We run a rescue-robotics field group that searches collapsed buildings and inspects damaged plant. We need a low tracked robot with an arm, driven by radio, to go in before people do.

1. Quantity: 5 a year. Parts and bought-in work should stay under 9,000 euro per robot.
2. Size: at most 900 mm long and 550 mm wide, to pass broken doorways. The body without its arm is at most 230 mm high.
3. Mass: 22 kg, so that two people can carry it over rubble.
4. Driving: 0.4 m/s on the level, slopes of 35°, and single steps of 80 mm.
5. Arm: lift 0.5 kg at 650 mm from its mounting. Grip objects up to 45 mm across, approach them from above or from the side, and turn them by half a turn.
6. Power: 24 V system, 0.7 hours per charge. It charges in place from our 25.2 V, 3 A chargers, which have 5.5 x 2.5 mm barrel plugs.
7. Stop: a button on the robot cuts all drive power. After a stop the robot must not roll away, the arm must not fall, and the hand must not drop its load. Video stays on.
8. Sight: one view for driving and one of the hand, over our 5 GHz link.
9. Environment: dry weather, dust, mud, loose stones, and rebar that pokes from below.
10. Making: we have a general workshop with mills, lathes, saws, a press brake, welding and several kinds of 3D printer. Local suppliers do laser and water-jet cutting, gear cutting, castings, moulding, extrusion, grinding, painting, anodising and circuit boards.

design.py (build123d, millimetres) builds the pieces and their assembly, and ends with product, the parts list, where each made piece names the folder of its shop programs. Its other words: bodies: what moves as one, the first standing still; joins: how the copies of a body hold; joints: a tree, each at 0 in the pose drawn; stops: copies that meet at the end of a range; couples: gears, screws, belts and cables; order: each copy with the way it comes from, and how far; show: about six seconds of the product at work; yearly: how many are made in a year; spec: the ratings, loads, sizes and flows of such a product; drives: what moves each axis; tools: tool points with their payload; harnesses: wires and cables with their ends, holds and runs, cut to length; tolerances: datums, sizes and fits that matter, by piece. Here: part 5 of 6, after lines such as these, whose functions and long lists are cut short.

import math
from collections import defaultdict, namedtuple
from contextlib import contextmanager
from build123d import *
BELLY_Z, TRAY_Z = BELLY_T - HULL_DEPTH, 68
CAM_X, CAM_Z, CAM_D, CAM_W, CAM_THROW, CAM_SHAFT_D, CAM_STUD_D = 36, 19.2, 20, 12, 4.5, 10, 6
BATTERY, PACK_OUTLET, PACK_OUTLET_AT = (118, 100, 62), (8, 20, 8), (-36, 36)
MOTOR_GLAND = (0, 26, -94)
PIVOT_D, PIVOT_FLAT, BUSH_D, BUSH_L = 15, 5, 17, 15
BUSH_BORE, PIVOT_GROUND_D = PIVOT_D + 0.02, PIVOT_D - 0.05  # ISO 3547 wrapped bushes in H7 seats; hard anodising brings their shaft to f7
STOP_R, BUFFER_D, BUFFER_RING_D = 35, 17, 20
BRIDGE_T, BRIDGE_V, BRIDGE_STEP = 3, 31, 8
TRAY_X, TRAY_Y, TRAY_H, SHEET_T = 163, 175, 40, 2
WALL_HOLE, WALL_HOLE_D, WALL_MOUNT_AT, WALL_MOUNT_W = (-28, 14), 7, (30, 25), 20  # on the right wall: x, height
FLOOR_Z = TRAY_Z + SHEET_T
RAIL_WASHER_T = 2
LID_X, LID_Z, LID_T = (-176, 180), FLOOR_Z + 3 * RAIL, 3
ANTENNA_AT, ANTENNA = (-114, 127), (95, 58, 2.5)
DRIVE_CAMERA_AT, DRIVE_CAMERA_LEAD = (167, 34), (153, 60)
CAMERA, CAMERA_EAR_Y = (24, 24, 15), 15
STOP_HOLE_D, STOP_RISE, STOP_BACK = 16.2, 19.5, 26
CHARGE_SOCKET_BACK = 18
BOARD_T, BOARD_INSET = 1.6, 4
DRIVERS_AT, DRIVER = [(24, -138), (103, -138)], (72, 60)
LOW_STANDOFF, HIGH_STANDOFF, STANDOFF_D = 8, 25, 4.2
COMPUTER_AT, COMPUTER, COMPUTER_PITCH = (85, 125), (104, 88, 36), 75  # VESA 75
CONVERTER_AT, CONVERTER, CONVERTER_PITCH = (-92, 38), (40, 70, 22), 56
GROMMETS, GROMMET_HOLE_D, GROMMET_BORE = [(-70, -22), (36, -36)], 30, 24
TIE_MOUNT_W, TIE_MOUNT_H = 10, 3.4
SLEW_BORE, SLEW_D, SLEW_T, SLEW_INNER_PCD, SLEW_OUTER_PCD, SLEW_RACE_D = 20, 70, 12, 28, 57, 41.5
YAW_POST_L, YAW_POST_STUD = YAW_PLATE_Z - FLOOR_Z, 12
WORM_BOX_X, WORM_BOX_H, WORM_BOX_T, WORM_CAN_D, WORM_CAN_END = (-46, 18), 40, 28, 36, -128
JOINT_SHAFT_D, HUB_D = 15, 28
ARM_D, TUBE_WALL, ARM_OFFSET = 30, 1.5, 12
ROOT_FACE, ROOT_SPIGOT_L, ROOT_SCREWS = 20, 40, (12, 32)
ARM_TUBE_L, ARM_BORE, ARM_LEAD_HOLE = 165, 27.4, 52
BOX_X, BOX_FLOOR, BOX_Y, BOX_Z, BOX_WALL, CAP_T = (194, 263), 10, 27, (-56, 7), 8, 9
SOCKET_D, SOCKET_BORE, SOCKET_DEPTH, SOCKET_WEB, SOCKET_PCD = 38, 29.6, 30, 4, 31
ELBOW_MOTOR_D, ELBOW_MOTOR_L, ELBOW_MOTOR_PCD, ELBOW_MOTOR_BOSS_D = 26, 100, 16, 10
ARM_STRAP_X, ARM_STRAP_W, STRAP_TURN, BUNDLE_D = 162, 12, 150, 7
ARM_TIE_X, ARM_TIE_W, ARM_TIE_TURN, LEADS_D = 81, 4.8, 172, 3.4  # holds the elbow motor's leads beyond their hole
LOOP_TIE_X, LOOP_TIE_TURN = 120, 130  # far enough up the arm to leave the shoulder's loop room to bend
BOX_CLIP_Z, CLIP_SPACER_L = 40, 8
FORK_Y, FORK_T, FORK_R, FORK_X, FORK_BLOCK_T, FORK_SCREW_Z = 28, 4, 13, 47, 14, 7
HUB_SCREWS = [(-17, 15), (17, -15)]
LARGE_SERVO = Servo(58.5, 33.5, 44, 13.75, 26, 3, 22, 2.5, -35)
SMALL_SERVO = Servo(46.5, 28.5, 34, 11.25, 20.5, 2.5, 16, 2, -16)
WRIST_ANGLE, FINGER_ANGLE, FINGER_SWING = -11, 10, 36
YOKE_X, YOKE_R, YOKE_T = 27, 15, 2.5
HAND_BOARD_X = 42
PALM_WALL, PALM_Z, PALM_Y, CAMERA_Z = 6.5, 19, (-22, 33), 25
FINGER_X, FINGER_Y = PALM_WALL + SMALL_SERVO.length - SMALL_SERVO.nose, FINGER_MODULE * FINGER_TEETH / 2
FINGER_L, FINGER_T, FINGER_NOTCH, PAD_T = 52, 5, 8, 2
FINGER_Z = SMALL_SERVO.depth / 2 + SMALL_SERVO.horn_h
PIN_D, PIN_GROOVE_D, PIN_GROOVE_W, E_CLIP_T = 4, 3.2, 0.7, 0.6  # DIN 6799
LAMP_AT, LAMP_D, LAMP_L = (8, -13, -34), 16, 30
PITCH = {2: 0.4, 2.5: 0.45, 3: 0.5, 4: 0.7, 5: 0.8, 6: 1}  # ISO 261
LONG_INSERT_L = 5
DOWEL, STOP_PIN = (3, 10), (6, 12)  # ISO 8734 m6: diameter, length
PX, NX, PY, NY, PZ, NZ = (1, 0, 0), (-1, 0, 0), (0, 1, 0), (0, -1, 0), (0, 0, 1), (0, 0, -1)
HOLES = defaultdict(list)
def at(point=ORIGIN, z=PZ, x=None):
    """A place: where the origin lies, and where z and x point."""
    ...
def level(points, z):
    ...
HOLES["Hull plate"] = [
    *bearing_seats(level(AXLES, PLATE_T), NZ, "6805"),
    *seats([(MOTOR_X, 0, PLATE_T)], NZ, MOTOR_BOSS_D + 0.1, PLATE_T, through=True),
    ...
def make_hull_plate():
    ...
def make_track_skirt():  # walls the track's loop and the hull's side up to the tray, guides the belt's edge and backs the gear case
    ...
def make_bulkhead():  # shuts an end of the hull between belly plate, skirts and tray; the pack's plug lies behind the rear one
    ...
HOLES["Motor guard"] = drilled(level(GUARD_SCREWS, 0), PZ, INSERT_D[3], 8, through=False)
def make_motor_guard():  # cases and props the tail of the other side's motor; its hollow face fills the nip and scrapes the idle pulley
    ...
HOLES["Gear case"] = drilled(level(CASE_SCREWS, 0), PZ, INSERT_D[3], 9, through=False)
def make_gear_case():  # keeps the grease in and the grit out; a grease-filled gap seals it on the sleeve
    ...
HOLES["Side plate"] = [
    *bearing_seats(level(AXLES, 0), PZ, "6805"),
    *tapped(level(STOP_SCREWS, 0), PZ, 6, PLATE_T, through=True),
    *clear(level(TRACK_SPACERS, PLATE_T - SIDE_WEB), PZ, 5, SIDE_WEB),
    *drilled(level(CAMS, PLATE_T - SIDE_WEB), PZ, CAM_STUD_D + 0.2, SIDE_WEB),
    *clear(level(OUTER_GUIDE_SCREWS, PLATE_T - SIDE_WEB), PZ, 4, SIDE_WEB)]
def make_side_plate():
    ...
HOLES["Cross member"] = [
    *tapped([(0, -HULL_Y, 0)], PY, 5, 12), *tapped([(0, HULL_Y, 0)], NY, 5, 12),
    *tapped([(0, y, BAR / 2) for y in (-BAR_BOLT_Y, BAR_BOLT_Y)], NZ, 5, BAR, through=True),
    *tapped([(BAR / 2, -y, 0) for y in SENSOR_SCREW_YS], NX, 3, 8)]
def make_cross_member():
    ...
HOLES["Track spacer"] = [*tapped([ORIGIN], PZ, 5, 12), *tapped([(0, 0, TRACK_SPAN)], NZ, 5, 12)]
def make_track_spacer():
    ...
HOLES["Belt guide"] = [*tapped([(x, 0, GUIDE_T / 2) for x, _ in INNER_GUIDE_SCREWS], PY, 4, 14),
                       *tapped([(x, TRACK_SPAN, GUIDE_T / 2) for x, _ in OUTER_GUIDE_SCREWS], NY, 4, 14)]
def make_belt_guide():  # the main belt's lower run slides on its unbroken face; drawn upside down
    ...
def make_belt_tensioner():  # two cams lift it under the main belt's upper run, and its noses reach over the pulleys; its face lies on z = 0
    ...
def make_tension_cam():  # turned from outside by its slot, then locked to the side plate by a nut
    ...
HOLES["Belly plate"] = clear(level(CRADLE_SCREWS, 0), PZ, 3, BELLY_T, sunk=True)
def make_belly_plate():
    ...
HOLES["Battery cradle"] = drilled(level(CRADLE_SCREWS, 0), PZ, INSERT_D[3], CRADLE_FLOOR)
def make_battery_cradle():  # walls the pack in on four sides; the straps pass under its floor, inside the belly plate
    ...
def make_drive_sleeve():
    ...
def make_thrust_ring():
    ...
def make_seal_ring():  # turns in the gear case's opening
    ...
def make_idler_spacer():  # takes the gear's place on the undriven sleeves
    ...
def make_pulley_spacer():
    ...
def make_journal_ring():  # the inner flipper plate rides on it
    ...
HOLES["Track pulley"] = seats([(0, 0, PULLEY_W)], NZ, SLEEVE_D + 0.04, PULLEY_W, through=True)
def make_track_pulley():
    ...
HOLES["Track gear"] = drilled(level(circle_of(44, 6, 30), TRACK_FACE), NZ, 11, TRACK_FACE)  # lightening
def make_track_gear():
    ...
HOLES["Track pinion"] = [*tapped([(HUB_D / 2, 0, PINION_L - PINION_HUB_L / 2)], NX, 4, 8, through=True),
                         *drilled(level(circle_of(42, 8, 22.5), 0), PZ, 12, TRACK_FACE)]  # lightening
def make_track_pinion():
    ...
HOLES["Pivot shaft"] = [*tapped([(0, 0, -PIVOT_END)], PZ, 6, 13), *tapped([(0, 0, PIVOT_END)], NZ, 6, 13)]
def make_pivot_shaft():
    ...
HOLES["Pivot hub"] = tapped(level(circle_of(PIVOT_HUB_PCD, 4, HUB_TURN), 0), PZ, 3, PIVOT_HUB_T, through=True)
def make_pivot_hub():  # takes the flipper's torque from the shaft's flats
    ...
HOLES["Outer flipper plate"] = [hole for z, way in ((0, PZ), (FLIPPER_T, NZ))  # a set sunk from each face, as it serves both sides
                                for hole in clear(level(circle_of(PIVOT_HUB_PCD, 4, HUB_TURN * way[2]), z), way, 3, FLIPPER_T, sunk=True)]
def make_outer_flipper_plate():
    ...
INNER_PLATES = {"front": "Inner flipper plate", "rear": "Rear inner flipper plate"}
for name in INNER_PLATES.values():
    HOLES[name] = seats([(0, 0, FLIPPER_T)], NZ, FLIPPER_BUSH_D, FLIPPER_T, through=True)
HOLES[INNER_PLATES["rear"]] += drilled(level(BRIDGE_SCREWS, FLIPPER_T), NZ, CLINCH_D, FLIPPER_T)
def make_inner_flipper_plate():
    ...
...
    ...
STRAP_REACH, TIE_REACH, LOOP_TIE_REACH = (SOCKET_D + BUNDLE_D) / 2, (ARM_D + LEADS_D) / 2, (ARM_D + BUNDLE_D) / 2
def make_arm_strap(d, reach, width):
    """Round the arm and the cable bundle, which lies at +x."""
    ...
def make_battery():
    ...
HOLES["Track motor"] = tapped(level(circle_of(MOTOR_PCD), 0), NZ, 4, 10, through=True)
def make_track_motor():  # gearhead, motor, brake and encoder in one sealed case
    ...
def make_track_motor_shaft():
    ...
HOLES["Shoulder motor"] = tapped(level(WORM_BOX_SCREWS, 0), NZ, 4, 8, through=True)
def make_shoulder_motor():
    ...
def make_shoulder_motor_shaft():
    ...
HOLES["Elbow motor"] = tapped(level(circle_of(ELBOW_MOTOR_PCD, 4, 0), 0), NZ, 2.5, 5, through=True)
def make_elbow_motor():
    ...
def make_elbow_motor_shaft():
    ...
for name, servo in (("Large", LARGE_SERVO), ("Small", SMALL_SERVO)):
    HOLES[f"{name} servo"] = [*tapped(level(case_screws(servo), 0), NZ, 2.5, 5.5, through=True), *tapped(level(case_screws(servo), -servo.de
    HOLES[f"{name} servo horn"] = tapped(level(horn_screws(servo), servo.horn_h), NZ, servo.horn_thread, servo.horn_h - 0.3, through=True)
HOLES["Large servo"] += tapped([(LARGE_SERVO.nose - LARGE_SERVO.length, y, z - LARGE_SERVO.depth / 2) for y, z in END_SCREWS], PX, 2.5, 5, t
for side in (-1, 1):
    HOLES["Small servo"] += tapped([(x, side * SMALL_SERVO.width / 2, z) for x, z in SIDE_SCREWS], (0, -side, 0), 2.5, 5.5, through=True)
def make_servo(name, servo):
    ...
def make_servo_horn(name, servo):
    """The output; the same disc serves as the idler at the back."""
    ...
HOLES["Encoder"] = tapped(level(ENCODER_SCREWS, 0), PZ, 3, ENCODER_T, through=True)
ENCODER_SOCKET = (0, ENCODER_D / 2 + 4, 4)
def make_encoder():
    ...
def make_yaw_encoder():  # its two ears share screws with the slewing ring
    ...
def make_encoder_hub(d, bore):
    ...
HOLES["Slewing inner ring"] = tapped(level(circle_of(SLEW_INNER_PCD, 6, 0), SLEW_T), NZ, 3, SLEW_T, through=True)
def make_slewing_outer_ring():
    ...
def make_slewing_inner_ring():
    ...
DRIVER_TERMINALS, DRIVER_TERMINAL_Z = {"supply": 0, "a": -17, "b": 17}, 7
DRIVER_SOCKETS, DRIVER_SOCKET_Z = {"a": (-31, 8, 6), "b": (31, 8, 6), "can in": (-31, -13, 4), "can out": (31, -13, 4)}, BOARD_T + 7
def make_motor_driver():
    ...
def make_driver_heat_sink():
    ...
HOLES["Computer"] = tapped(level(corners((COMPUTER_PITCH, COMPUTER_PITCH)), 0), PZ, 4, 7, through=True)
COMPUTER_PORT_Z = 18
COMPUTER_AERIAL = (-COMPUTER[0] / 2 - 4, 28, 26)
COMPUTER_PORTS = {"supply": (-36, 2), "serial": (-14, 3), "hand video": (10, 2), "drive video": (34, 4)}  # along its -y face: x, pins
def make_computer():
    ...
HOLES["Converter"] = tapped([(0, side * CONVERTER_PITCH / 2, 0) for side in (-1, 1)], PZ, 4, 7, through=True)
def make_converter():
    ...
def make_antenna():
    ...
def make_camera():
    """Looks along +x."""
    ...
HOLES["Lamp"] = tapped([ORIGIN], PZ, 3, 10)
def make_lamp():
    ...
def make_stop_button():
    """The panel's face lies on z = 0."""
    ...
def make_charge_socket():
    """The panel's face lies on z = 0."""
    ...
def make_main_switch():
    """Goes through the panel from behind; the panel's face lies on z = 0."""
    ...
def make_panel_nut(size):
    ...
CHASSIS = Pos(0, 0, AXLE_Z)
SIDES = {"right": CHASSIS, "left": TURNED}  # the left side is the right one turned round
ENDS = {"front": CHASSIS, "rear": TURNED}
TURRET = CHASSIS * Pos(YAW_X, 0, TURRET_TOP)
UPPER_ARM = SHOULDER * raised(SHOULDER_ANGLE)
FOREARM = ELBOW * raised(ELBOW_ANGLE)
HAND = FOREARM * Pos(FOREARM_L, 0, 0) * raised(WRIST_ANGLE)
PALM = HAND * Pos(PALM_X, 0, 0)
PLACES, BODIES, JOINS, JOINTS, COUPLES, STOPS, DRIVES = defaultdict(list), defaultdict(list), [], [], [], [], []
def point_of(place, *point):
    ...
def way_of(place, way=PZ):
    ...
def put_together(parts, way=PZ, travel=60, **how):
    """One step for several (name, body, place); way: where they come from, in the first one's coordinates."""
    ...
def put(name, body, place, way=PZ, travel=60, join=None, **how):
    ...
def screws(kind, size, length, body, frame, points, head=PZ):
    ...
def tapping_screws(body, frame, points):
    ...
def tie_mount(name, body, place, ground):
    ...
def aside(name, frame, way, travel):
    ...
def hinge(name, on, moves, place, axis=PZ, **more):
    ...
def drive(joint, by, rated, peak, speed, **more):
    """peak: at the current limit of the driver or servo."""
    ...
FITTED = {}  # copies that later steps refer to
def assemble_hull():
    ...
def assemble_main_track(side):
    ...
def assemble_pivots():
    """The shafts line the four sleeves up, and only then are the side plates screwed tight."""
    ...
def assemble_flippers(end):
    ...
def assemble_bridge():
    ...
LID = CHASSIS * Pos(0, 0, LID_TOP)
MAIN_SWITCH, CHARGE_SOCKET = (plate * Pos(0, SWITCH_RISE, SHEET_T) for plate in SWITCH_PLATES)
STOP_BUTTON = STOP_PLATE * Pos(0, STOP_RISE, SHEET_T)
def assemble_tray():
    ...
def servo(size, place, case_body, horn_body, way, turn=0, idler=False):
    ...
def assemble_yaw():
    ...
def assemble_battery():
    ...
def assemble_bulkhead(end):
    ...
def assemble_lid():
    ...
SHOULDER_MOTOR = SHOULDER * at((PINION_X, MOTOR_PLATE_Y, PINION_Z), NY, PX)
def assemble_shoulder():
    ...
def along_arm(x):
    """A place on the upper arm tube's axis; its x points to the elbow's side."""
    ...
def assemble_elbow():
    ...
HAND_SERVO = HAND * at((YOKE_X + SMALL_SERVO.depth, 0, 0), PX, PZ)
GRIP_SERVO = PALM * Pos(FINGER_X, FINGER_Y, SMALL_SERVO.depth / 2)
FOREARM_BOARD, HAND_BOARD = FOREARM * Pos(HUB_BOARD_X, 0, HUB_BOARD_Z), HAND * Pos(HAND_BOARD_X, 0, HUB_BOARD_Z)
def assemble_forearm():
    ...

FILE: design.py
def assemble_hand():
    yoke_at, perch_at = HAND * at((YOKE_X, 0, 0), NX, PZ), HAND * Pos(HAND_BOARD_X, 0, 0)
    with aside("wrist", HAND, PX, 50):
        put("Pitch yoke", "wrist", yoke_at)
        motor = servo("Small", HAND_SERVO, "wrist", "hand", PZ)
        screws("Button", 2.5, 6, "wrist", yoke_at, level(case_screws(SMALL_SERVO), YOKE_T))
        perch = put("Board perch", "wrist", perch_at)
        tie_mount("perch", "wrist", perch_at * at((2, SMALL_SERVO.width / 2 + PERCH_T, 6), PY, PZ), perch)
        for sign in (-1, 1):
            screws("Cap", 2.5, 8, "wrist", perch_at, [(x, sign * (SMALL_SERVO.width / 2 + PERCH_T), z) for x, z in PERCH_SCREWS], (0, sign, 0))
        put("Hand board", "wrist", HAND_BOARD)
        tapping_screws("wrist", HAND_BOARD, level(HUB_SCREWS, BOARD_T))
    for sign in (-1, 1):
        screws("Button", 2.5, 5, "wrist", HAND, [(x, sign * (YOKE_Y + YOKE_T), z) for x, z in horn_screws(LARGE_SERVO)], (0, sign, 0))
    hinge("wrist roll", "wrist", "hand", HAND_SERVO, range=[-150, 150])
    drive("wrist roll", motor, 1, 2.5, 90)
    with aside("palm", PALM, PX, 40):
        palm = put("Palm", "hand", PALM)
        put("Lamp", "hand", PALM * at(LAMP_AT, PX))
        screws("Button", 3, 16, "hand", PALM, [(0, *LAMP_AT[1:])], NX)
        tie_mount("palm", "hand", PALM * at((TIE_MOUNT_W / 2, PALM_Y[1], 0), PY, PZ), palm)
    screws("Cap", 2, 6, "hand", PALM, [(PALM_WALL - PALM_SINK, y, z) for y, z in horn_screws(SMALL_SERVO)], PX)
    driven_at, idle_at = (PALM * Pos(FINGER_X, sign * FINGER_Y, 0) * Rot(0, 0, sign * FINGER_ANGLE) for sign in (1, -1))
    horns = [("Small servo horn", "driven finger", driven_at * at((0, 0, sign * SMALL_SERVO.depth / 2), (0, 0, sign), PX)) for sign in (1, -1)]
    motor = put_together([("Small servo", "hand", GRIP_SERVO), *horns], PX)
    screws("Cap", 2.5, 10, "hand", PALM, PALM_SCREWS, PY)
    screws("Button", 2.5, 6, "hand", PALM, INNER_PALM_SCREWS, NY)
    fingers = []
    for body, place, inward, way in (("driven finger", driven_at, -1, PX), ("idle finger", idle_at, 1, NY)):
        with aside(body, PALM, way, 50):
            fingers.append(put(body.capitalize(), body, place))
            put("Finger pad", body, place * jaw_face(inward), PZ, 10, join=(fingers[-1], "glue"))
    for sign in (1, -1):
        screws("Cap", 2, 6, "driven finger", driven_at, level(horn_screws(SMALL_SERVO), sign * (FINGER_Z + FINGER_T - FINGER_SINK)), (0, 0, sign))
    pin = put("Finger pin", "hand", idle_at)
    for z in (-PIN_GRIP - E_CLIP_T, PIN_GRIP):
        put("E-clip", "hand", idle_at * at((0, 0, z), PZ, PY), NX, 12, join=(pin, "snap"))
    put("Hand camera", "hand", PALM * Pos(CAMERA[0] / 2, 0, CAMERA_Z))
    tapping_screws("hand", PALM, level(HAND_CAMERA_SCREWS, CAMERA_Z + 2))
    hinge("gripper", "hand", "driven finger", driven_at, range=[-FINGER_ANGLE, FINGER_SWING - FINGER_ANGLE])
    hinge("idle finger", "hand", "idle finger", idle_at, range=[FINGER_ANGLE - FINGER_SWING, FINGER_ANGLE])
    COUPLES.append({"follows": "idle finger", "drive": "gripper", "ratio": -1, "between": fingers[::-1]})
    drive("gripper", motor, 1, 2.5, 45)


assemble_hull()
for side in SIDES:
    assemble_main_track(side)
assemble_pivots()
assemble_tray()
assemble_yaw()
assemble_battery()
for end in ENDS:
    assemble_bulkhead(end)
for end in ENDS:
    assemble_flippers(end)
assemble_bridge()
assemble_shoulder()
assemble_elbow()
assemble_forearm()
assemble_hand()
assemble_lid()


# ---------------------------------------------------------------- wiring
# Rails
#   PACK   22.2 V nominal, 25 A: one pack, XT90 plug, 30 A fuse, 50 A main switch, all on 6 mm2
#   CHARGE 25.2 V 3 A from the charge socket into PACK, through a diode and a 5 A fuse
#   DRIVE  behind a relay for 30 A at 30 V DC, which closes only once 22 ohms have filled the drivers' capacitors; read back by the controller
#   TRACK  DRIVE behind a 20 A fuse, on AWG12: track driver, 15 A, and 30 A for the two seconds that the driver allows
#   ARM    DRIVE behind a 10 A fuse: arm driver 4.7 A, converter 3.4 A on a low pack
#   AUX    PACK behind a 3 A fuse, live after a stop: computer, precharge, holding feed
#   CONTROL  AUX behind a 1 A fuse: stop button, relay coils and the control board's AUX
#   CONVERTER  ARM through a diode; after a stop only the holding feed, AUX through a 0.5 A resettable fuse and a diode
#   +12V   converter, 3 A fuse: the arm's servos, limited to 1.5 A each and 3 A together
#   12V_BASE  converter, 3 A fuse: yaw servo, limited to 2 A
#   12V_AUX   0.5 A regulator on AUX, live after a stop: the five encoders; hand camera and lamp, which return on CAMERA_GND, apart from the servos
# Loads
#   track motors with brakes and encoders: track driver, harnesses "Right track" and "Left track"
#   shoulder and elbow motors: arm driver, harness "Arm", which also takes their encoders' screened cables and the arm bus
#   yaw servo, yaw encoder and flipper encoders: RS-485 from the control board, each by its own harness
#   roll and pitch servos: forearm board; hand and gripper servos, hand camera and lamp: hand board
#   drive camera and antenna: computer; stop button: one contact in series with the relays' coils, one to the control board
# Stop
#   The button or the watchdog drops the relay and, apart from it, the drivers' ENABLE and the servos' command line, until the operator arms it again.
#   Brakes and worms then hold tracks, shoulder and elbow. The servos end their last 20 ms step and keep it, and the grip, on the holding feed.
#   The controller doesn't arm while DRIVE stays up with the relay off, or while the button's contacts disagree.
# Servos and encoders each have an RS-485 line and a hardware UART, slew-limited at 115 kbit/s, which bears the branches.
# Along the arm the lines are screened pairs, and the video is a 75 ohm coax.
HARNESSES = []
FINE, LIGHT, MEDIUM, STOUT, HEAVY, MAIN = "AWG28 silicone", "AWG24 silicone", "AWG22 silicone", "AWG16 silicone", "AWG12 silicone", "6 mm2 silicone"
DATA = [("A", f"{FINE} blue", 0.05), ("B", f"{FINE} white", 0.05)]
VIDEO = [("VIDEO", f"{FINE} yellow", 0.02), ("VIDEO_GND", f"{FINE} grey", 0.02)]
CAMERA_SUPPLY = [("CAMERA_GND", f"{FINE} brown", 0.2), ("12V_AUX", f"{FINE} orange", 0.2)]
ENCODER_LEAD = [(net, f"{FINE} {colour}", 0.05) for net, colour in (("GND", "black"), ("12V_AUX", "red"), ("ANGLE_A", "blue"), ("ANGLE_B", "white"))]
# Cables: kind, diameter, cores
DATA_PAIR = ("2x0.08 screened twisted pair PTFE robot cable", 2, [("A", "blue", 0.05), ("B", "white", 0.05)])
ENCODER_CABLE = ("4x0.08 screened twisted pair PTFE robot cable", 2.4, [(net, wire.split()[-1], amps) for net, wire, amps in ENCODER_LEAD])
COAX = ("flexible micro coax 75 ohm", 1.4, [("VIDEO", "yellow", 0.02), ("VIDEO_GND", "grey", 0.02)])
CAN = [("CAN_H", f"{FINE} yellow", 0.05), ("CAN_L", f"{FINE} green", 0.05), ("GND", f"{FINE} black", 0.05), ("ENABLE", f"{FINE} violet", 0.01)]


def pair(plus, size, amps, minus="GND"):
    return [(minus, f"{size} black", amps), (plus, f"{size} red", amps)]


def bus(rail, size, amps):
    return pair(rail, size, amps) + DATA


def linked(start, end, cores, first=(1, 1)):
    """Wires side by side, from the first pin at each end onward."""
    return [[net, f"{start}.{first[0] + k}", f"{end}.{first[1] + k}", *rest] for k, (net, *rest) in enumerate(cores)]


def cabled(start, end, cable, first=(1, 1)):
    kind, d, cores = cable
    return {"kind": kind, "d": d, "from": start, "to": end, "cores": [[net, str(first[0] + k), str(first[1] + k), *rest] for k, (net, *rest) in enumerate(cores)]}


def header(board, ref):
    return {"board": f"{board} board-1", "ref": ref, "keyed": f"label {board} {ref}"}


def end_on(copy, by, place, point, out, row, **more):
    return {"on": copy, "by": by, "at": point_of(place, *point), "out": way_of(place, out), "row": way_of(place, row), **more}


def hold(place, point, along, **how):
    return {**how, "at": point_of(place, *point), "along": way_of(place, along)}


def led(place, *points):
    return [point_of(place, *point) for point in points]


def place_of(copy):
    name, number = copy.rsplit("-", 1)
    return PLACES[name][int(number) - 1]


def in_clip(number):
    return hold(place_of(f"Cable clip-{number}"), (0, 0, CLIP_Z), PY, by=f"Cable clip-{number}")


def on_mount(name, d):
    copy = FITTED[name, "tie"]
    return hold(place_of(copy), (0, 0, TIE_MOUNT_H + d / 2), PX, tie=copy)


def servo_plug(copy, side):
    size = LARGE_SERVO if copy.startswith("Large") else SMALL_SERVO
    return end_on(copy, "JST XH 4", place_of(copy), (size.socket, side * size.width / 2, -size.depth / 2), (0, side, 0), PZ)


def encoder_plug(copy):
    return end_on(copy, "JST XH 4", place_of(copy), ENCODER_SOCKET, PY, PX)


def driver_terminal(number, name):
    copy = f"Motor driver-{number}"
    return end_on(copy, "ferrule", place_of(copy), (DRIVER_TERMINALS[name], DRIVER[1] / 2, DRIVER_TERMINAL_Z), PY, PX, pitch=7.6)


def driver_plug(number, name):
    copy, (x, y, pins) = f"Motor driver-{number}", DRIVER_SOCKETS[name]
    return end_on(copy, f"JST XH {pins}", place_of(copy), (x, y, DRIVER_SOCKET_Z), PZ, PY)


def computer_plug(name):
    x, pins = COMPUTER_PORTS[name]
    return end_on("Computer-1", f"JST XH {pins}", place_of("Computer-1"), (x, -COMPUTER[1] / 2, COMPUTER_PORT_Z), NY, PX, keyed=f"label {name}")


def harness(name, after, ends, holds, runs, wires, *cables):
    HARNESSES.append({"name": name, "after": after, "ends": ends, "holds": holds, "runs": runs, "wires": wires, "cables": list(cables)})


def run(cover, *via):
    return {"via": list(via), **({"cover": cover} if cover else {})}


def jumper(name, after, start, via, end, cores, cover=None, **holds):
    harness(name, after, {"a": start, "b": end}, holds, [run(cover, "a", *via, "b")], linked("a", "b", cores))


def wire_tray():
    done, way = "@yaw unit", lambda *points: led(CHASSIS, *points)
    converter = lambda y: end_on("Converter-1", "lead", place_of("Converter-1"), (CONVERTER[0] / 2, y, 9), PX, PY)
    jumper("Main switch", done, header("Power", "J3"), [56, *way((-88, -124, 104))],
           end_on("Main switch-1", "ferrule", MAIN_SWITCH, (0, 0, -SHEET_T - 16), NZ, PX, pitch=12), pair("LIVE", MAIN, 25, "FUSED"))
    jumper("Charge", done, header("Power", "J2"), [115, *way((-76, -108, 112), (-76, -140, 112), (-100, -146, 104))],
           end_on("Charge socket-1", "solder", CHARGE_SOCKET, (0, 0, -CHARGE_SOCKET_BACK), NZ, PX, pitch=5), pair("CHARGE", MEDIUM, 3), "twisted")
    jumper("Track supply", done, header("Power", "J4"), [130, *way((-26, -84, 122), (8, -66, 110))], driver_terminal(1, "supply"), pair("TRACK", HEAVY, 15))
    jumper("Arm supply", done, header("Power", "J6"), [165, *way((-22, -138, 112), (-12, -96, 82), (30, -88, 78)), "t", 70, *way((96, -80, 92))], driver_terminal(2, "supply"),
           pair("ARM", STOUT, 4.7), t=on_mount("arm supply", 5.6))
    jumper("Converter supply", done, header("Power", "J5"), [130, *way((-28, -125, 112), (-36, -74, 80)), "t", 75, *way((-54, -6, 78))], converter(-22), pair("CONVERTER", STOUT, 3.4),
           t=on_mount("converter", 5.6))
    jumper("12 V", done, converter(22), [95, *way((-54, 72, 92), (-76, 92, 112))], header("Control", "J2"), pair("12V_IN", STOUT, 5))
    jumper("Computer supply", done, header("Power", "J7"), [165, *way((-80, -148, 112), (-58, -118, 112), (-48, -78, 86)), "near", 95, *way((12, -40, 78)), "far", 80],
           computer_plug("supply"), pair("AUX", MEDIUM, 0.7)[::-1], "twisted", near=on_mount("computer near", 3.3), far=on_mount("computer far", 3.3))
    harness("Stop circuit", done,
            {"coil": header("Power", "J8"), "power": header("Power", "J9"), "control": header("Control", "J1"),
             "button": end_on("Stop button-1", "solder", STOP_BUTTON, (0, 0, -STOP_BACK), NZ, PX, pitch=3.5)},
            {"near": hold(CHASSIS, (-70, -138, 118), PY), "t1": on_mount("stop near", 4.8), "t2": on_mount("stop far", 4.8)},
            [["coil", 45, "near"], ["power", 42, "near"], run("braid", "near", 165, *way((-56, -76, 120), (-82, -36, 92)), "t1", 100, "t2"),
             ["t2", 95, *way((-104, 122, 102)), "control"], ["t2", 80, *way((-118, 100, 104)), "button"]],
            linked("coil", "button", [("CONTROL", f"{MEDIUM} red", 0.1), ("COIL", f"{MEDIUM} orange", 0.1)])
            + linked("power", "control", [*pair("CONTROL>AUX", MEDIUM, 0.4)[::-1], ("WATCHDOG", f"{FINE} violet", 0.1), ("COIL", f"{FINE} orange", 0.01),
                                          ("PRECHARGE", f"{FINE} blue", 0.02), ("DRIVE_SENSE", f"{FINE} white", 0.01)])
            + linked("control", "button", [("AUX", f"{MEDIUM} red", 0.01), ("BUTTON", f"{MEDIUM} yellow", 0.01)], (7, 3)))
    jumper("CAN", done, header("Control", "J9"), [135, *way((8, 100, 104), (28, 50, 82)), "far", 110, *way((14, -30, 82)), "near", 100, *way((-18, -126, 112))],
           driver_plug(1, "can in"), CAN, "twisted", far=on_mount("CAN far", 1.9), near=on_mount("CAN near", 1.9))
    jumper("CAN link", done, driver_plug(1, "can out"), [36], driver_plug(2, "can in"), CAN, "twisted")
    jumper("Serial", done, header("Control", "J10"), [160, *way((16, 120, 106), (26, 66, 98), (58, 58, 92))], computer_plug("serial"),
           [("TX>RX", f"{FINE} white", 0.01), ("RX>TX", f"{FINE} green", 0.01), ("GND", f"{FINE} black", 0.01)], "twisted")
    jumper("Video", done, header("Control", "J11"), [150, *way((12, 90, 104), (40, 62, 106), (84, 58, 96))], computer_plug("hand video"), VIDEO, "twisted")
    jumper("Yaw servo", done, header("Control", "J6"), [85, *way((-42, 66, 104))], servo_plug("Large servo-1", 1), bus("12V_BASE", MEDIUM, 2), "twisted")
    jumper("Yaw encoder", done, header("Control", "J12"), [130, *way((-6, 88, 112), (30, 56, 108))], encoder_plug("Yaw encoder-1"), ENCODER_LEAD, "twisted")


def wire_hull():
    way, (rear, front) = lambda *points: led(CHASSIS, *points), GROMMETS
    through = lambda grommet, x, y: [(grommet[0] + x, grommet[1] + y, z) for z in (TRAY_Z - 8, FLOOR_Z + 8)]
    signals = [(net, f"{FINE} {colour}", amps) for net, colour, amps in (("0V", "black", 0.05), ("5V", "red", 0.05), ("COUNT_A", "blue", 0.01), ("COUNT_B", "white", 0.01),
                                                                         ("BRAKE+", "orange", 0.3), ("BRAKE-", "brown", 0.3))]
    routes = {"left": ("a", [125, *way(*through(rear, -2, -7), (-52, -36, 92)), "t", 50], on_mount("left track", 6.4)),
              "right": ("b", [68, "t", 128, *way((52, -34, 52), *through(front, 0, -4))], on_mount("right track", 6.4))}
    for side, (channel, route, tie) in routes.items():
        motor = FITTED[side, "motor"]
        harness(f"{side.capitalize()} track", "Yaw post-4",
                {"motor": end_on(motor, "lead", place_of(motor), MOTOR_GLAND, PY, PZ), "power": driver_terminal(1, channel),
                 "signal": {**driver_plug(1, channel), "fitted_in_place": True}},
                {"y": hold(CHASSIS, (DRIVERS_AT[0][0] + DRIVER_TERMINALS[channel], -74, 94), PY), "t": tie},
                [run("braid", "motor", *route, "y"), ["y", 31, "power"], ["y", 70, "signal"]],
                linked("motor", "power", pair("M+", STOUT, 7.5, "M-")) + linked("motor", "signal", signals, (3, 1)))
    mount = FITTED["pack", "tie"]  # the pack's plug parts just behind the rear bulkhead; its lead also lets the pack down clear of the hull
    inline = lambda out, other: end_on(mount, "XT90", place_of(mount), (0, 0, TIE_MOUNT_H + 5.5), out, PY, mates=other)
    jumper("Pack tail", "Yaw post-4", inline(NX, "Pack.b"), [88, *way((-144, -42, 50), (-134, -47, 32)), "t", 215, *way((-76, -38, 32), *through(rear, 3, 2), (-68, -58, 116))], header("Power", "J1"), pair("PACK", MAIN, 25),
           "sleeve", t=on_mount("pack tail", 11))
    outlet = (PACK_OUTLET_AT[0] - PACK_OUTLET[0] / 2, PACK_OUTLET_AT[1], BATTERY[2] + PACK_OUTLET[2] / 2)
    jumper("Pack", "@battery plate", end_on("Battery-1", "lead", place_of("Battery-1"), outlet, NX, PY),
           [180, *way((-76, 42, 46), (-108, 42, 26), (-140, 44, 32))], inline(PX, "Pack tail.a"), pair("PACK", MAIN, 25))
    jumper("Rear flipper encoder", "@tray", encoder_plug(FITTED["rear", "encoder"][0]), [108, *way((-112, 6, 28), (-98, 28, 42)), "t", 204, *way(*through(rear, -8, 2), (-62, 30, 104))],
           header("Control", "J4"), ENCODER_LEAD, "twisted", t=on_mount("rear pivot", 2.2))
    jumper("Front flipper encoder", "@tray", encoder_plug(FITTED["front", "encoder"][0]), [112, *way((110, 4, 24)), "t1", 112, *way(*through(front, 0, 8)), "t2", 160, *way((20, 52, 84), (-40, 68, 100))],
           header("Control", "J5"), ENCODER_LEAD, "twisted", t1=on_mount("front pivot", 2.2), t2=on_mount("front encoder", 2.2))


def wire_lid():
    jumper("Drive camera", "@left lid", end_on("Drive camera-1", "lead", place_of("Drive camera-1"), (-CAMERA[0] / 2, 8, 8), NX, PY),
           [112, *led(LID, (143, 51, 11), (*DRIVE_CAMERA_LEAD, 2), (144, 60, -14), (124, 58, -34))], computer_plug("drive video"), pair("+12V", FINE, 0.1) + VIDEO, "twisted")
    HARNESSES.append({"name": "Antenna", "after": "Port frame-1",
                      "ends": {"a": end_on("Antenna-1", "lead", place_of("Antenna-1"), (-26, -ANTENNA[1] / 2, ANTENNA[2] / 2), NY, PX),
                               "b": end_on("Computer-1", "SMA", place_of("Computer-1"), COMPUTER_AERIAL, NX, PY)},
                      "runs": [run("blue sleeve", "a", 280, *led(LID, (-140, 66, 16), (-134, 42, 2), (-116, 62, -16), (-40, 140, -24)), "b")],
                      "cables": [{"kind": "coax", "d": 1.8, "from": "a", "to": "b", "amps": 0.1}]})


def wire_arm():
    fitted = lambda step, **things: {name: {**thing, "after": step} for name, thing in things.items()}
    inline = lambda out, other: end_on("Motor socket-1", "XT30", UPPER_ARM, (ARM_TUBE_END + 2, -4, 12), out, PY, mates=other)
    elbow_pair = pair("ELBOW+", MEDIUM, 1.7, "ELBOW-")
    jumper("Elbow motor", "@elbow", end_on("Elbow motor-1", "lead", place_of("Elbow motor-1"), (0, 0, -ELBOW_MOTOR_L), NZ, PY),
           [36, *led(UPPER_ARM, (ROOT_FACE + ARM_LEAD_HOLE, 0, -2)), "t", 98], inline(NX, "Arm.elbow"), elbow_pair,
           t=hold(place_of("Arm tie-1"), (TIE_REACH, 0, 0), PZ, by="Arm tie-1"))
    harness("Arm", "@yaw unit",
            {"bus": header("Control", "J3"), "camera": header("Control", "J13"), "shoulder count": header("Control", "J7"), "elbow count": header("Control", "J8"),
             "shoulder power": driver_terminal(2, "a"), "elbow power": driver_terminal(2, "b"),
             **fitted("Forearm board-1",
                      shoulder=end_on("Shoulder motor-1", "solder", SHOULDER_MOTOR, (WORM_CAN_END + 4, WORM_CAN_D / 2 - 1, -WORM_BOX_T / 2), PY, PZ, pitch=4),
                      elbow=inline(PX, "Elbow motor.b"),
                      shoulder_angle=encoder_plug("Encoder-3"), elbow_angle=encoder_plug("Encoder-4"), forearm={**header("Forearm", "J1"), "fitted_in_place": True})},
            {"control": hold(CHASSIS, (14, 60, 100), PX), "driver": hold(CHASSIS, (106, -62, 90), PY), "mount": on_mount("arm", BUNDLE_D), "floor": in_clip(1),
             **fitted("Forearm board-1", turret=in_clip(2), foot=in_clip(3), root=hold(along_arm(LOOP_TIE_X), (*polar(LOOP_TIE_REACH, LOOP_TIE_TURN), 0), PZ, tie="Upper arm tube-1"), box=in_clip(4),
                      can=hold(SHOULDER_MOTOR, (WORM_BOX_X[0] - 10, WORM_CAN_D / 2 + 1.7, -WORM_BOX_T / 2), PX, tie="Shoulder motor-1"),
                      strap=hold(place_of("Arm strap-1"), (STRAP_REACH, 0, 0), PZ, by="Arm strap-1"),
                      tube=hold(FOREARM, (87, -9, -9), PX, tie="Inner forearm tube-1"))},
            [["bus", 80, "control"], ["camera", 72, "control"], ["shoulder count", 68, "control"], ["elbow count", 58, "control"], ["shoulder power", 50, "driver"], ["elbow power", 48, "driver"],
             run("braid", "control", 68, "mount", 52, *led(CHASSIS, (93, 42, 76)), "floor"), ["driver", 135, *led(CHASSIS, (113, -18, 80), (115, 28, 82), (107, 40, 80)), "floor"],
             ["floor", 310, *led(TURRET, (46, -28, -60), (34, -62, -60), (0, -70, -60), (-30, -50, -60), (-16, -16, -60), (0, 0, -40), (0, 0, -10)), "turret"],  # a loose loop shares the yaw's twist
             run("braid", "turret", 70, *led(TURRET, (-66, 10, 5)), "foot", 184, *led(TURRET, (-12, 25, 14), (-16, 24, 44)), "root", 44, "strap"),
             run("braid", "strap", 120, *led(UPPER_ARM, (196, 4, 22), (222, -26, 26)), "box", 148, *led(FOREARM, (10, -38, -26), (50, -18, -22)), "tube", 135, *led(FOREARM, (112, -22, 4), (106, -34, 40), (97, -18, 62)), "forearm"),
             {"via": ["turret", 104, *led(TURRET, (-58, -9, 5), (-66, -17.5, 16), (-66, -17.5, 46), (-74, -34, 46)), "can"], "dressed": True},
             ["can", 115, *led(TURRET, (-135, -36, 54), (-164, -36, 72)), "shoulder"],
             run("sleeve", "foot", 115, *led(TURRET, (-28, 36, 30), (-22, 40, 76)), "shoulder_angle"),
             ["strap", 72, *led(UPPER_ARM, (198, 12, 14), (210, 4, 14)), "elbow"],
             run("twisted", "strap", 95, *led(UPPER_ARM, (208, 15, 20)), "elbow_angle")],
            linked("bus", "forearm", pair("+12V", MEDIUM, 3)) + linked("camera", "forearm", CAMERA_SUPPLY, (1, 5))
            + linked("shoulder power", "shoulder", pair("SHOULDER+", MEDIUM, 3, "SHOULDER-")) + linked("elbow power", "elbow", elbow_pair),
            cabled("bus", "forearm", DATA_PAIR, (3, 3)), cabled("camera", "forearm", COAX, (3, 7)),
            cabled("shoulder count", "shoulder_angle", ENCODER_CABLE), cabled("elbow count", "elbow_angle", ENCODER_CABLE))

def wire_wrist():
    done, servo_lead = "Hand camera-1", bus("+12V", MEDIUM, 1.5)
    jumper("Roll servo", done, header("Forearm", "J4"), [70, *led(FOREARM, (140, 22, 44))], servo_plug("Large servo-2", -1), servo_lead, "twisted")
    harness("Wrist", done,
            {"bus": header("Forearm", "J2"), "branch": header("Forearm", "J3"), "hand": header("Hand", "J1"), "pitch": servo_plug("Large servo-3", 1)},
            {"case": on_mount("roll servo", 5.5),
             "neck": hold(FOREARM, (296, 6, 11.5), PX, tie="Outer forearm tube-1")},
            [run("sleeve", "bus", 100, *led(FOREARM, (130, -14, 48)), "case"), run("sleeve", "branch", 85, *led(FOREARM, (138, -20, 42)), "case"),
             run("braid", "case", 205, *led(FOREARM, (170, -10, -42), (206, 14, -44), (256, 16, -2)), "neck"),
             run("braid", "neck", 185, *led(FOREARM, (340, 8, 42), (392, 0, 66)), "hand"), run("yellow sleeve", "neck", 60, *led(FOREARM, (326, 0, 30)), "pitch")],
            linked("bus", "hand", pair("+12V", MEDIUM, 3)) + linked("bus", "hand", CAMERA_SUPPLY, (5, 5)) + linked("branch", "pitch", servo_lead[:2]),
            cabled("bus", "hand", DATA_PAIR, (3, 3)), cabled("bus", "hand", COAX, (7, 7)), cabled("branch", "pitch", DATA_PAIR, (3, 3)))
    jumper("Hand servo", done, header("Hand", "J3"), [90, *led(HAND, (48, -24, 38), (46, -32, 0))], servo_plug("Small servo-1", 1), servo_lead, "twisted")
    harness("Hand", done,
            {"bus": header("Hand", "J2"), "branch": header("Hand", "J4"), "grip": servo_plug("Small servo-2", 1),
             "camera": end_on("Hand camera-1", "lead", place_of("Hand camera-1"), (7, CAMERA[1] / 2, 9), PY, PX),
             "lamp": end_on("Lamp-1", "lead", PALM, (LAMP_AT[0] + 6, LAMP_AT[1] + LAMP_D / 2 - 1.5, LAMP_AT[2]), PY, PX)},
            {"perch": on_mount("perch", 5.2), "palm": on_mount("palm", 5.2)},
            [["bus", 70, *led(HAND, (40, 10, 46)), "perch"], ["branch", 60, *led(HAND, (50, 18, 42)), "perch"],
             run("braid", "perch", 208, *led(HAND, (36, 30, -66), (72, 44, -66)), "palm"),
             ["palm", 50, *led(PALM, (16, 44, 16)), "grip"], ["palm", 57, *led(PALM, (12, 32, 28)), "camera"],
             ["palm", 102, *led(PALM, (12, 40, 12), (19, 38, -16), (16, 16, -28)), "lamp"]],
            linked("branch", "grip", bus("+12V", LIGHT, 1.5))
            + [wire for load in ("camera", "lamp") for wire in (["CAMERA_GND", "bus.5", f"{load}.1", f"{FINE} black", 0.1], ["12V_AUX", "bus.6", f"{load}.2", f"{FINE} red", 0.1])],
            cabled("bus", "camera", COAX, (7, 3)))


wire_tray()
wire_hull()
wire_lid()
wire_arm()
wire_wrist()


def placed(name, piece):
    return [place * piece for place in PLACES[name]]


if __name__ == "__main__":
    assembly = Compound(children=[
        *placed("Hull plate", make_hull_plate()),  # Hull plate
        *placed("Bearing 6805 inner ring", make_bearing_ring("6805", outer=False)),  # Bearing 6805 inner ring
        *placed("Bearing 6805 outer ring", make_bearing_ring("6805", outer=True)),  # Bearing 6805 outer ring
        *placed("Track motor", make_track_motor()),  # Track motor
        *placed("Track motor shaft", make_track_motor_shaft()),  # Track motor shaft
        *placed("Key 4x20", make_key(4, 20)),  # Key 4x20
        *placed("Track pinion", make_track_pinion()),  # Track pinion
        *placed("Track skirt", make_track_skirt()),  # Track skirt
        *placed("Gear case", make_gear_case()),  # Gear case
        *placed("Seal ring", make_seal_ring()),  # Seal ring
        *placed("Long insert", make_insert(3, LONG_INSERT_L)),  # Long insert
        *placed("Track spacer", make_track_spacer()),  # Track spacer
        *placed("Belt guide", make_belt_guide()),  # Belt guide
        *placed("Belt tensioner", make_belt_tensioner()),  # Belt tensioner
        *placed("Tension cam", make_tension_cam()),  # Tension cam
        *placed("Cam nut", make_cam_nut()),  # Cam nut
        *placed("Motor guard", make_motor_guard()),  # Motor guard
        *placed("Bulkhead", make_bulkhead()),  # Bulkhead
        *placed("Cross member", make_cross_member()),  # Cross member
        *placed("Sensor bracket", make_sensor_bracket()),  # Sensor bracket
        *placed("Encoder", make_encoder()),  # Encoder
        *placed("Encoder hub", make_encoder_hub(20, JOINT_SHAFT_D - 0.09)),  # Encoder hub
        *placed("Drive sleeve", make_drive_sleeve()),  # Drive sleeve
        *placed("Pivot bush", make_washer(BUSH_D, BUSH_BORE, BUSH_L)),  # Pivot bush
        *placed("Pulley spacer", make_pulley_spacer()),  # Pulley spacer
        *placed("Key 5x25", make_key(5, 25)),  # Key 5x25
        *placed("Track pulley", make_track_pulley()),  # Track pulley
        *placed("Thrust ring", make_thrust_ring()),  # Thrust ring
        *placed("Key 5x12", make_key(5, 12)),  # Key 5x12
        *placed("Track gear", make_track_gear()),  # Track gear
        *placed("Circlip", make_circlip()),  # Circlip
        *placed("Idler spacer", make_idler_spacer()),  # Idler spacer
        *placed("Main belt", make_main_belt()),  # Main belt
        *placed("Side plate", make_side_plate()),  # Side plate
        *placed("Stop buffer", make_washer(BUFFER_D, 9.6, 6)),  # Stop buffer
        *placed("Stop buffer ring", make_washer(BUFFER_RING_D, BUFFER_D, 6)),  # Stop buffer ring
        *placed("Tray pan", make_tray_pan()),  # Tray pan
        *placed("Board standoff", make_washer(STANDOFF_D, 3, LOW_STANDOFF)),  # Board standoff
        *placed("Driver standoff", make_washer(STANDOFF_D, 3, HIGH_STANDOFF)),  # Driver standoff
        *placed("Clinch nut", make_clinch_nut()),  # Clinch nut
        *placed("Grommet", make_grommet()),  # Grommet
        *placed("Tie mount", make_tie_mount()),  # Tie mount
        *placed("Front rail", make_front_rail()),  # Front rail
        *placed("Rear rail", make_rear_rail()),  # Rear rail
        *placed("Slot nut", make_slot_nut()),  # Slot nut
        *placed("Switch plate", make_switch_plate()),  # Switch plate
        *placed("Stop button plate", make_stop_button_plate()),  # Stop button plate
        *placed("Fin stop", make_fin_stop()),  # Fin stop
        *placed("Fin pad", make_fin_pad()),  # Fin pad
        *placed("Charge socket", make_charge_socket()),  # Charge socket
        *placed("Rail washer", make_washer(12, 4.3, RAIL_WASHER_T)),  # Rail washer
        *placed("Wall tie mount", make_tie_mount(WALL_MOUNT_W)),  # Wall tie mount
        *placed("Washer M4", make_washer(9, 4.3, 0.8)),  # Washer M4
        *placed("Stub rail", make_stub_rail()),  # Stub rail
        *placed("Short lid post", make_hexagon_post("Short lid post", 7, POST_LENGTHS["Short lid post"])),  # Short lid post
        *placed("Long lid post", make_hexagon_post("Long lid post", 7, POST_LENGTHS["Long lid post"])),  # Long lid post
        *placed("Stop button", make_stop_button()),  # Stop button
        *placed("Stop button nut", make_panel_nut(16)),  # Stop button nut
        *placed("Panel nut", make_panel_nut(12)),  # Panel nut
        *placed("Main switch", make_main_switch()),  # Main switch
        *placed("Power board", make_power_board()),  # Power board
        *placed("Control board", make_control_board()),  # Control board
        *placed("Motor driver", make_motor_driver()),  # Motor driver
        *placed("Driver heat sink", make_driver_heat_sink()),  # Driver heat sink
        *placed("Computer", make_computer()),  # Computer
        *placed("Converter", make_converter()),  # Converter
        *placed("Cable clip", make_cable_clip()),  # Cable clip
        *placed("Yaw post", make_hexagon_post("Yaw post", 10, YAW_POST_L, YAW_POST_STUD)),  # Yaw post
        *placed("Yaw plate", make_yaw_plate()),  # Yaw plate
        *placed("Stop pin", make_pin(*STOP_PIN)),  # Stop pin
        *placed("Bearing 6706 inner ring", make_bearing_ring("6706", outer=False)),  # Bearing 6706 inner ring
        *placed("Bearing 6706 outer ring", make_bearing_ring("6706", outer=True)),  # Bearing 6706 outer ring
        *placed("Cable tube", make_cable_tube()),  # Cable tube
        *placed("Servo block", make_servo_block()),  # Servo block
        *placed("Yaw encoder", make_yaw_encoder()),  # Yaw encoder
        *placed("Yaw encoder hub", make_encoder_hub(SLEW_BORE + 5, SLEW_BORE)),  # Yaw encoder hub
        *placed("Slewing outer ring", make_slewing_outer_ring()),  # Slewing outer ring
        *placed("Slewing inner ring", make_slewing_inner_ring()),  # Slewing inner ring
        *placed("Large servo", make_servo("Large servo", LARGE_SERVO)),  # Large servo
        *placed("Large servo horn", make_servo_horn("Large servo horn", LARGE_SERVO)),  # Large servo horn
        *placed("Yaw pinion", make_yaw_pinion()),  # Yaw pinion
        *placed("Yaw gear", make_yaw_gear()),  # Yaw gear
        *placed("Journal ring", make_journal_ring()),  # Journal ring
        *placed("Pivot shaft", make_pivot_shaft()),  # Pivot shaft
        *placed("Inner flipper plate", make_inner_flipper_plate()),  # Inner flipper plate
        *placed("Rear inner flipper plate", make_rear_inner_flipper_plate()),  # Rear inner flipper plate
        *placed("Flipper bush", make_flipper_bush()),  # Flipper bush
        *placed("Flipper spacer", make_flipper_spacer()),  # Flipper spacer
        *placed("Tip pulley", make_tip_pulley()),  # Tip pulley
        *placed("Bearing 6000 inner ring", make_bearing_ring("6000", outer=False)),  # Bearing 6000 inner ring
        *placed("Bearing 6000 outer ring", make_bearing_ring("6000", outer=True)),  # Bearing 6000 outer ring
        *placed("Tip axle", make_tip_axle()),  # Tip axle
        *placed("Axle collar", make_axle_collar()),  # Axle collar
        *placed("Washer M5", make_washer(10, 5.3, 1)),  # Washer M5
        *placed("Guide shoe", make_guide_shoe()),  # Guide shoe
        *placed("Flipper belt", make_flipper_belt()),  # Flipper belt
        *placed("Outer flipper plate", make_outer_flipper_plate()),  # Outer flipper plate
        *placed("Pivot hub", make_pivot_hub()),  # Pivot hub
        *placed("Pivot washer", make_washer(22, 6.6, 2)),  # Pivot washer
        *placed("Lower rear bridge", make_lower_rear_bridge()),  # Lower rear bridge
        *placed("Bridge spacer", make_washer(8, 4.3, BRIDGE_STEP - BRIDGE_T)),  # Bridge spacer
        *placed("Upper rear bridge", make_upper_rear_bridge()),  # Upper rear bridge
        *placed("Lock nut", make_lock_nut()),  # Lock nut
        *placed("Fin", make_fin()),  # Fin
        *placed("Belly plate", make_belly_plate()),  # Belly plate
        *placed("Battery cradle", make_battery_cradle()),  # Battery cradle
        *placed("Battery", make_battery()),  # Battery
        *placed("Battery strap", make_battery_strap()),  # Battery strap
        *placed("Turret liner", make_turret_liner()),  # Turret liner
        *placed("Shoulder shaft", make_shoulder_shaft()),  # Shoulder shaft
        *placed("Key 5x20", make_key(5, 20)),  # Key 5x20
        *placed("Arm root", make_arm_root()),  # Arm root
        *placed("Sector gear", make_sector_gear()),  # Sector gear
        *placed("Shoulder cheek", make_shoulder_cheek()),  # Shoulder cheek
        *placed("Bearing 6901 inner ring", make_bearing_ring("6901", outer=False)),  # Bearing 6901 inner ring
        *placed("Bearing 6901 outer ring", make_bearing_ring("6901", outer=True)),  # Bearing 6901 outer ring
        *placed("Motor plate", make_motor_plate()),  # Motor plate
        *placed("Shoulder motor", make_shoulder_motor()),  # Shoulder motor
        *placed("Shoulder motor shaft", make_shoulder_motor_shaft()),  # Shoulder motor shaft
        *placed("Shoulder pinion", make_shoulder_pinion()),  # Shoulder pinion
        *placed("Bearing 6802 inner ring", make_bearing_ring("6802", outer=False)),  # Bearing 6802 inner ring
        *placed("Bearing 6802 outer ring", make_bearing_ring("6802", outer=True)),  # Bearing 6802 outer ring
        *placed("Turret plate", make_turret_plate()),  # Turret plate
        *placed("Dowel", make_pin(*DOWEL)),  # Dowel
        *placed("Upper arm tube", make_upper_arm_tube()),  # Upper arm tube
        *placed("Elbow box", make_elbow_box()),  # Elbow box
        *placed("Motor socket", make_motor_socket()),  # Motor socket
        *placed("Elbow motor", make_elbow_motor()),  # Elbow motor
        *placed("Elbow motor shaft", make_elbow_motor_shaft()),  # Elbow motor shaft
        *placed("Worm", make_worm()),  # Worm
        *placed("Worm wheel", make_worm_wheel()),  # Worm wheel
        *placed("Elbow shaft", make_elbow_shaft()),  # Elbow shaft
        *placed("Bearing F6901 inner ring", make_bearing_ring("F6901", outer=False)),  # Bearing F6901 inner ring
        *placed("Bearing F6901 outer ring", make_bearing_ring("F6901", outer=True)),  # Bearing F6901 outer ring
        *placed("Elbow cap", make_elbow_cap()),  # Elbow cap
        *placed("Elbow hood", make_elbow_hood()),  # Elbow hood
        *placed("Elbow cover", make_elbow_cover()),  # Elbow cover
        *placed("Fork shim", make_washer(16, JOURNAL_D + 0.1, FORK_Y - BOX_Y)),  # Fork shim
        *placed("Bearing 608 inner ring", make_bearing_ring("608", outer=False)),  # Bearing 608 inner ring
        *placed("Bearing 608 outer ring", make_bearing_ring("608", outer=True)),  # Bearing 608 outer ring
        *placed("Clip spacer", make_washer(8, 4.3, CLIP_SPACER_L)),  # Clip spacer
        *placed("Arm strap", make_arm_strap(SOCKET_D, STRAP_REACH, ARM_STRAP_W)),  # Arm strap
        *placed("Arm tie", make_arm_strap(ARM_D, TIE_REACH, ARM_TIE_W)),  # Arm tie
        *placed("Fork cheek", make_fork_cheek()),  # Fork cheek
        *placed("Fork washer", make_washer(15, 5.3, 1.2)),  # Fork washer
        *placed("Fork block", make_fork_block()),  # Fork block
        *placed("Inner forearm tube", make_inner_forearm_tube()),  # Inner forearm tube
        *placed("Roll mount", make_roll_mount()),  # Roll mount
        *placed("Roll shaft", make_roll_shaft()),  # Roll shaft
        *placed("Roll housing", make_roll_housing()),  # Roll housing
        *placed("Bearing 6803 inner ring", make_bearing_ring("6803", outer=False)),  # Bearing 6803 inner ring
        *placed("Bearing 6803 outer ring", make_bearing_ring("6803", outer=True)),  # Bearing 6803 outer ring
        *placed("Roll spacer", make_roll_spacer()),  # Roll spacer
        *placed("Board saddle", make_board_saddle()),  # Board saddle
        *placed("Saddle sleeve", make_washer(SADDLE_SLEEVE_D, 4.3, 3)),  # Saddle sleeve
        *placed("Forearm board", make_junction_board()),  # Forearm board
        *placed("Outer forearm tube", make_outer_forearm_tube()),  # Outer forearm tube
        *placed("Wrist flange", make_wrist_flange()),  # Wrist flange
        *placed("Pitch yoke", make_pitch_yoke()),  # Pitch yoke
        *placed("Small servo", make_servo("Small servo", SMALL_SERVO)),  # Small servo
        *placed("Small servo horn", make_servo_horn("Small servo horn", SMALL_SERVO)),  # Small servo horn
        *placed("Board perch", make_board_perch()),  # Board perch
        *placed("Hand board", make_junction_board()),  # Hand board
        *placed("Palm", make_palm()),  # Palm
        *placed("Lamp", make_lamp()),  # Lamp
        *placed("Driven finger", make_driven_finger()),  # Driven finger
        *placed("Finger pad", make_finger_pad()),  # Finger pad
        *placed("Idle finger", make_idle_finger()),  # Idle finger
        *placed("Finger pin", make_finger_pin()),  # Finger pin
        *placed("E-clip", make_e_clip()),  # E-clip
        *placed("Hand camera", make_camera()),  # Hand camera
        *placed("Right lid", make_right_lid()),  # Right lid
        *placed("Insert M3", make_insert(3)),  # Insert M3
        *placed("Left lid", make_left_lid()),  # Left lid
        *placed("Insert M2", make_insert(2)),  # Insert M2
        *placed("Antenna", make_antenna()),  # Antenna
        *placed("Drive camera", make_camera()),  # Drive camera
        *placed("Fuse hatch", make_fuse_hatch()),  # Fuse hatch
        *placed("Port frame", make_port_frame()),  # Port frame
        *placed("Button screw M2.5x10", make_button_screw(2.5, 10)),  # Button screw M2.5x10
        *placed("Button screw M2.5x5", make_button_screw(2.5, 5)),  # Button screw M2.5x5
        *placed("Button screw M2.5x6", make_button_screw(2.5, 6)),  # Button screw M2.5x6
        *placed("Button screw M3x16", make_button_screw(3, 16)),  # Button screw M3x16
        *placed("Button screw M3x5", make_button_screw(3, 5)),  # Button screw M3x5
        *placed("Button screw M3x6", make_button_screw(3, 6)),  # Button screw M3x6
        *placed("Button screw M3x8", make_button_screw(3, 8)),  # Button screw M3x8
        *placed("Button screw M4x10", make_button_screw(4, 10)),  # Button screw M4x10
        *placed("Button screw M4x12", make_button_screw(4, 12)),  # Button screw M4x12
        *placed("Button screw M4x16", make_button_screw(4, 16)),  # Button screw M4x16
        *placed("Button screw M4x8", make_button_screw(4, 8)),  # Button screw M4x8
        *placed("Button screw M5x10", make_button_screw(5, 10)),  # Button screw M5x10
        *placed("Button screw M5x12", make_button_screw(5, 12)),  # Button screw M5x12
        *placed("Button screw M5x20", make_button_screw(5, 20)),  # Button screw M5x20
        *placed("Button screw M6x12", make_button_screw(6, 12)),  # Button screw M6x12
        *placed("Cap screw M2.5x10", make_cap_screw(2.5, 10)),  # Cap screw M2.5x10
        *placed("Cap screw M2.5x16", make_cap_screw(2.5, 16)),  # Cap screw M2.5x16
        *placed("Cap screw M2.5x25", make_cap_screw(2.5, 25)),  # Cap screw M2.5x25
        *placed("Cap screw M2.5x5", make_cap_screw(2.5, 5)),  # Cap screw M2.5x5
        *placed("Cap screw M2.5x8", make_cap_screw(2.5, 8)),  # Cap screw M2.5x8
        *placed("Cap screw M2x5", make_cap_screw(2, 5)),  # Cap screw M2x5
        *placed("Cap screw M2x6", make_cap_screw(2, 6)),  # Cap screw M2x6
        *placed("Cap screw M3x14", make_cap_screw(3, 14)),  # Cap screw M3x14
        *placed("Cap screw M3x20", make_cap_screw(3, 20)),  # Cap screw M3x20
        *placed("Cap screw M4x6", make_cap_screw(4, 6)),  # Cap screw M4x6
        *placed("Cap screw M4x10", make_cap_screw(4, 10)),  # Cap screw M4x10
        *placed("Cap screw M4x16", make_cap_screw(4, 16)),  # Cap screw M4x16
        *placed("Cap screw M4x30", make_cap_screw(4, 30)),  # Cap screw M4x30
        *placed("Cap screw M4x50", make_cap_screw(4, 50)),  # Cap screw M4x50
        *placed("Cap screw M6x8", make_cap_screw(6, 8)),  # Cap screw M6x8
        *placed("Set screw M4x4", make_set_screw(4, 4)),  # Set screw M4x4
        *placed("Set screw M4x6", make_set_screw(4, 6)),  # Set screw M4x6
        *placed("Sunk screw M3x12", make_sunk_screw(3, 12)),  # Sunk screw M3x12
        *placed("Sunk screw M3x16", make_sunk_screw(3, 16)),  # Sunk screw M3x16
        *placed("Sunk screw M3x8", make_sunk_screw(3, 8)),  # Sunk screw M3x8
        *placed("Sunk screw M4x12", make_sunk_screw(4, 12)),  # Sunk screw M4x12
        *placed("Sunk screw M4x16", make_sunk_screw(4, 16)),  # Sunk screw M4x16
        *placed("Sunk screw M5x16", make_sunk_screw(5, 16)),  # Sunk screw M5x16
        *placed("Tapping screw", make_tapping_screw(2.2, 6.5)),  # Tapping screw
    ])

# ---------------------------------------------------------------- product
BLUE, ALUMINIUM, BLACK_ANODISED, BLACK_STEEL = "#1c4c96 paint", "aluminium", "black anodised", "blackened steel"
MADE = {
    ("aluminium 6061-T6", BLUE): ["Side plate", "Outer flipper plate", *INNER_PLATES.values(), "Fin"],
    ("aluminium 5052-H32", BLUE): ["Lower rear bridge", "Upper rear bridge"],
    ("aluminium 5052-H32", ALUMINIUM): ["Belly plate", "Sensor bracket", "Tray pan", "Port frame"],
    ("aluminium 5052-H32", BLACK_ANODISED): ["Pitch yoke"],
    ("aluminium 6061-T6", BLACK_ANODISED): ["Motor plate"],
    ("aluminium 6063-T6", ALUMINIUM): list(RAILS),
    ("aluminium 6061-T6", ALUMINIUM): [
        "Hull plate", "Cross member", "Track spacer", "Thrust ring", "Idler spacer", "Pulley spacer", "Journal ring", "Flipper spacer", "Axle collar",
        "Yaw plate", "Turret plate", "Shoulder cheek", "Arm root", "Upper arm tube", "Motor socket", "Elbow box", "Elbow cap",
        "Fork block", "Inner forearm tube", "Outer forearm tube", "Roll mount", "Roll housing", "Roll spacer", "Wrist flange", "Switch plate",
        "Track skirt", "Bulkhead", "Seal ring", "Stop button plate", "Fin stop", "Servo block", "Elbow cover"],
    ("aluminium 7075-T6", ALUMINIUM): ["Drive sleeve", "Pivot shaft", "Track gear", "Yaw gear", "Roll shaft", "Fork cheek", "Tension cam", "Tip axle"],
    ("steel C45", BLACK_STEEL): ["Track pinion", "Yaw pinion", "Shoulder shaft", "Elbow shaft", "Pivot hub"],
    ("alloy steel 42CrMo4", BLACK_STEEL): ["Sector gear", "Shoulder pinion", "Worm"],  # from bar that is sold hardened and tempered to 30 HRC
    ("stainless steel 303", "stainless steel"): ["Finger pin"],
    ("acetal (POM)", "#c9c9c4 plastic"): ["Track pulley", "Tip pulley", "Belt guide", "Belt tensioner", "Guide shoe", "Flipper bush", "Turret liner", "Cable tube"],
    ("PC", "#a4a4b0 plastic"): list(LID_HALVES),
    ("PC", "#4cc585 plastic"): ["Fuse hatch"],
    ("PETG", "#8c8c8c plastic"): ["Palm", "Board saddle", "Board perch", "Gear case", "Motor guard", "Battery cradle", "Elbow hood"],
    ("PETG", "#ee9410 plastic"): ["Driven finger", "Idle finger"],
    ("rubber NBR", "#d9820c rubber"): ["Finger pad"],
    ("rubber NBR", "black rubber"): ["Fin pad"],
    ("FR4", "green"): ["Power board", "Control board"]}
SCREW_STANDARDS = {"Cap": "ISO4762", "Button": "ISO7380", "Sunk": "ISO10642", "Set": "ISO4026"}
LOCKED_SCREWS = ["Button screw M6x12", "Button screw M5x10", "Cap screw M4x6"]  # short grips under reversing torque: flipper hubs, elbow fork, upper arm's root

def threads(name):
    return [{"male": False, "d": hole.d, "pitch": PITCH[hole.d], "from": hole.at, "to": tuple(Vector(hole.at) + Vector(hole.way) * hole.depth)}
            for hole in HOLES[name] if hole.kind == "tap"]


def unit(sold_as, *parts, **more):
    """The pieces (name, material, finish, grams) of one bought unit."""
    return {name: {"bought": sold_as, "material": material, "finish": finish, "grams": grams, "threads": threads(name), **more} for name, material, finish, grams in parts}


def axial_thread(male, start, end, d=12, pitch=0.75):
    return [{"male": male, "d": d, "pitch": pitch, "from": [0, 0, start], "to": [0, 0, end]}]


PIECES = {
    **{name: {"folder": name.lower().replace(" ", "_"), "material": material, "finish": finish, "threads": threads(name)}
       for (material, finish), names in MADE.items() for name in names},
    "Forearm board": {"folder": "junction_board", "material": "FR4", "finish": "red"},
    "Hand board": {"folder": "junction_board", "material": "FR4", "finish": "green"},
    **{name: {"bought": f"{SCREW_STANDARDS[name.split()[0]]} {name.split()[2]}", "finish": "stainless steel" if name.startswith("Sunk") or name.startswith("Button screw M4") else BLACK_STEEL}
       for name in PLACES if " screw M" in name},
    **{name: {"bought": "BEARING " + name.split()[1]} for name in PLACES if name.startswith("Bearing 6") and "6706" not in name},
    **unit("thin ball bearing 6706 2RS, 30 x 37 x 4",
           ("Bearing 6706 outer ring", "bearing steel", "ground steel", 5), ("Bearing 6706 inner ring", "bearing steel", "ground steel", 3)),
    **unit("flanged ball bearing F6901 2RS, 12 x 24 x 6",
           ("Bearing F6901 outer ring", "bearing steel", "ground steel", 8), ("Bearing F6901 inner ring", "bearing steel", "ground steel", 4)),
    **{f"Key {b}x{length}": {"bought": f"parallel key DIN6885 A {b} x {b} x {length}, steel C45", "material": "steel C45", "finish": "bright steel"}
       for b, length in ((4, 20), (5, 12), (5, 20), (5, 25))},
    "Tapping screw": {"bought": "TAPPING 2.2x6.5"},
    "Washer M4": {"bought": "ISO7089 M4"},
    "Washer M5": {"bought": "ISO7089 M5"},
    "E-clip": {"bought": f"DIN6799 {PIN_GROOVE_D}"},
    "Clinch nut": {"bought": "CLINCH M4"},
    "Lock nut": {"bought": "ISO10511 M4"},
    "Cam nut": {"bought": f"ISO4032 M{CAM_STUD_D}", "finish": BLACK_STEEL},
    **{f"Insert M{size}": {"bought": f"INSERT M{size}x{LID_T}"} for size in LID_INSERTS},
    "Long insert": {"bought": f"INSERT M3x{LONG_INSERT_L}"},
    **{name: {"bought": f"hardened dowel pin ISO 8734 {d} m6 x {length}", "material": "bearing steel", "finish": "ground steel"}
       for name, (d, length) in (("Dowel", DOWEL), ("Stop pin", STOP_PIN))},
    "Board standoff": {"bought": f"STANDOFF M3x{LOW_STANDOFF}"},
    "Driver standoff": {"bought": f"STANDOFF M3x{HIGH_STANDOFF}"},
    **unit("extra large washer ISO 7094 M6, 6.6 x 22 x 2", ("Pivot washer", "steel", BLACK_STEEL, 5.4)),
    **unit("large washer ISO 7093 M5, 5.3 x 15 x 1.2", ("Fork washer", "stainless steel 304", "stainless steel", 1.5)),
    **unit("aluminium spacer for M4, plain, 6 x 3", ("Saddle sleeve", "aluminium", ALUMINIUM, 0.1)),
    **unit("aluminium spacer for M4, plain, 8 x 5", ("Bridge spacer", "aluminium", ALUMINIUM, 0.5)),
    **unit("aluminium spacer for M4, plain, 8 x 8", ("Clip spacer", "aluminium", ALUMINIUM, 0.8)),
    **unit("thick washer for M4, 4.3 x 12 x 2", ("Rail washer", "stainless steel 304", "stainless steel", 1.6)),
    **unit("shim ring 12 x 16 x 1", ("Fork shim", "steel", "bright steel", 0.7)),
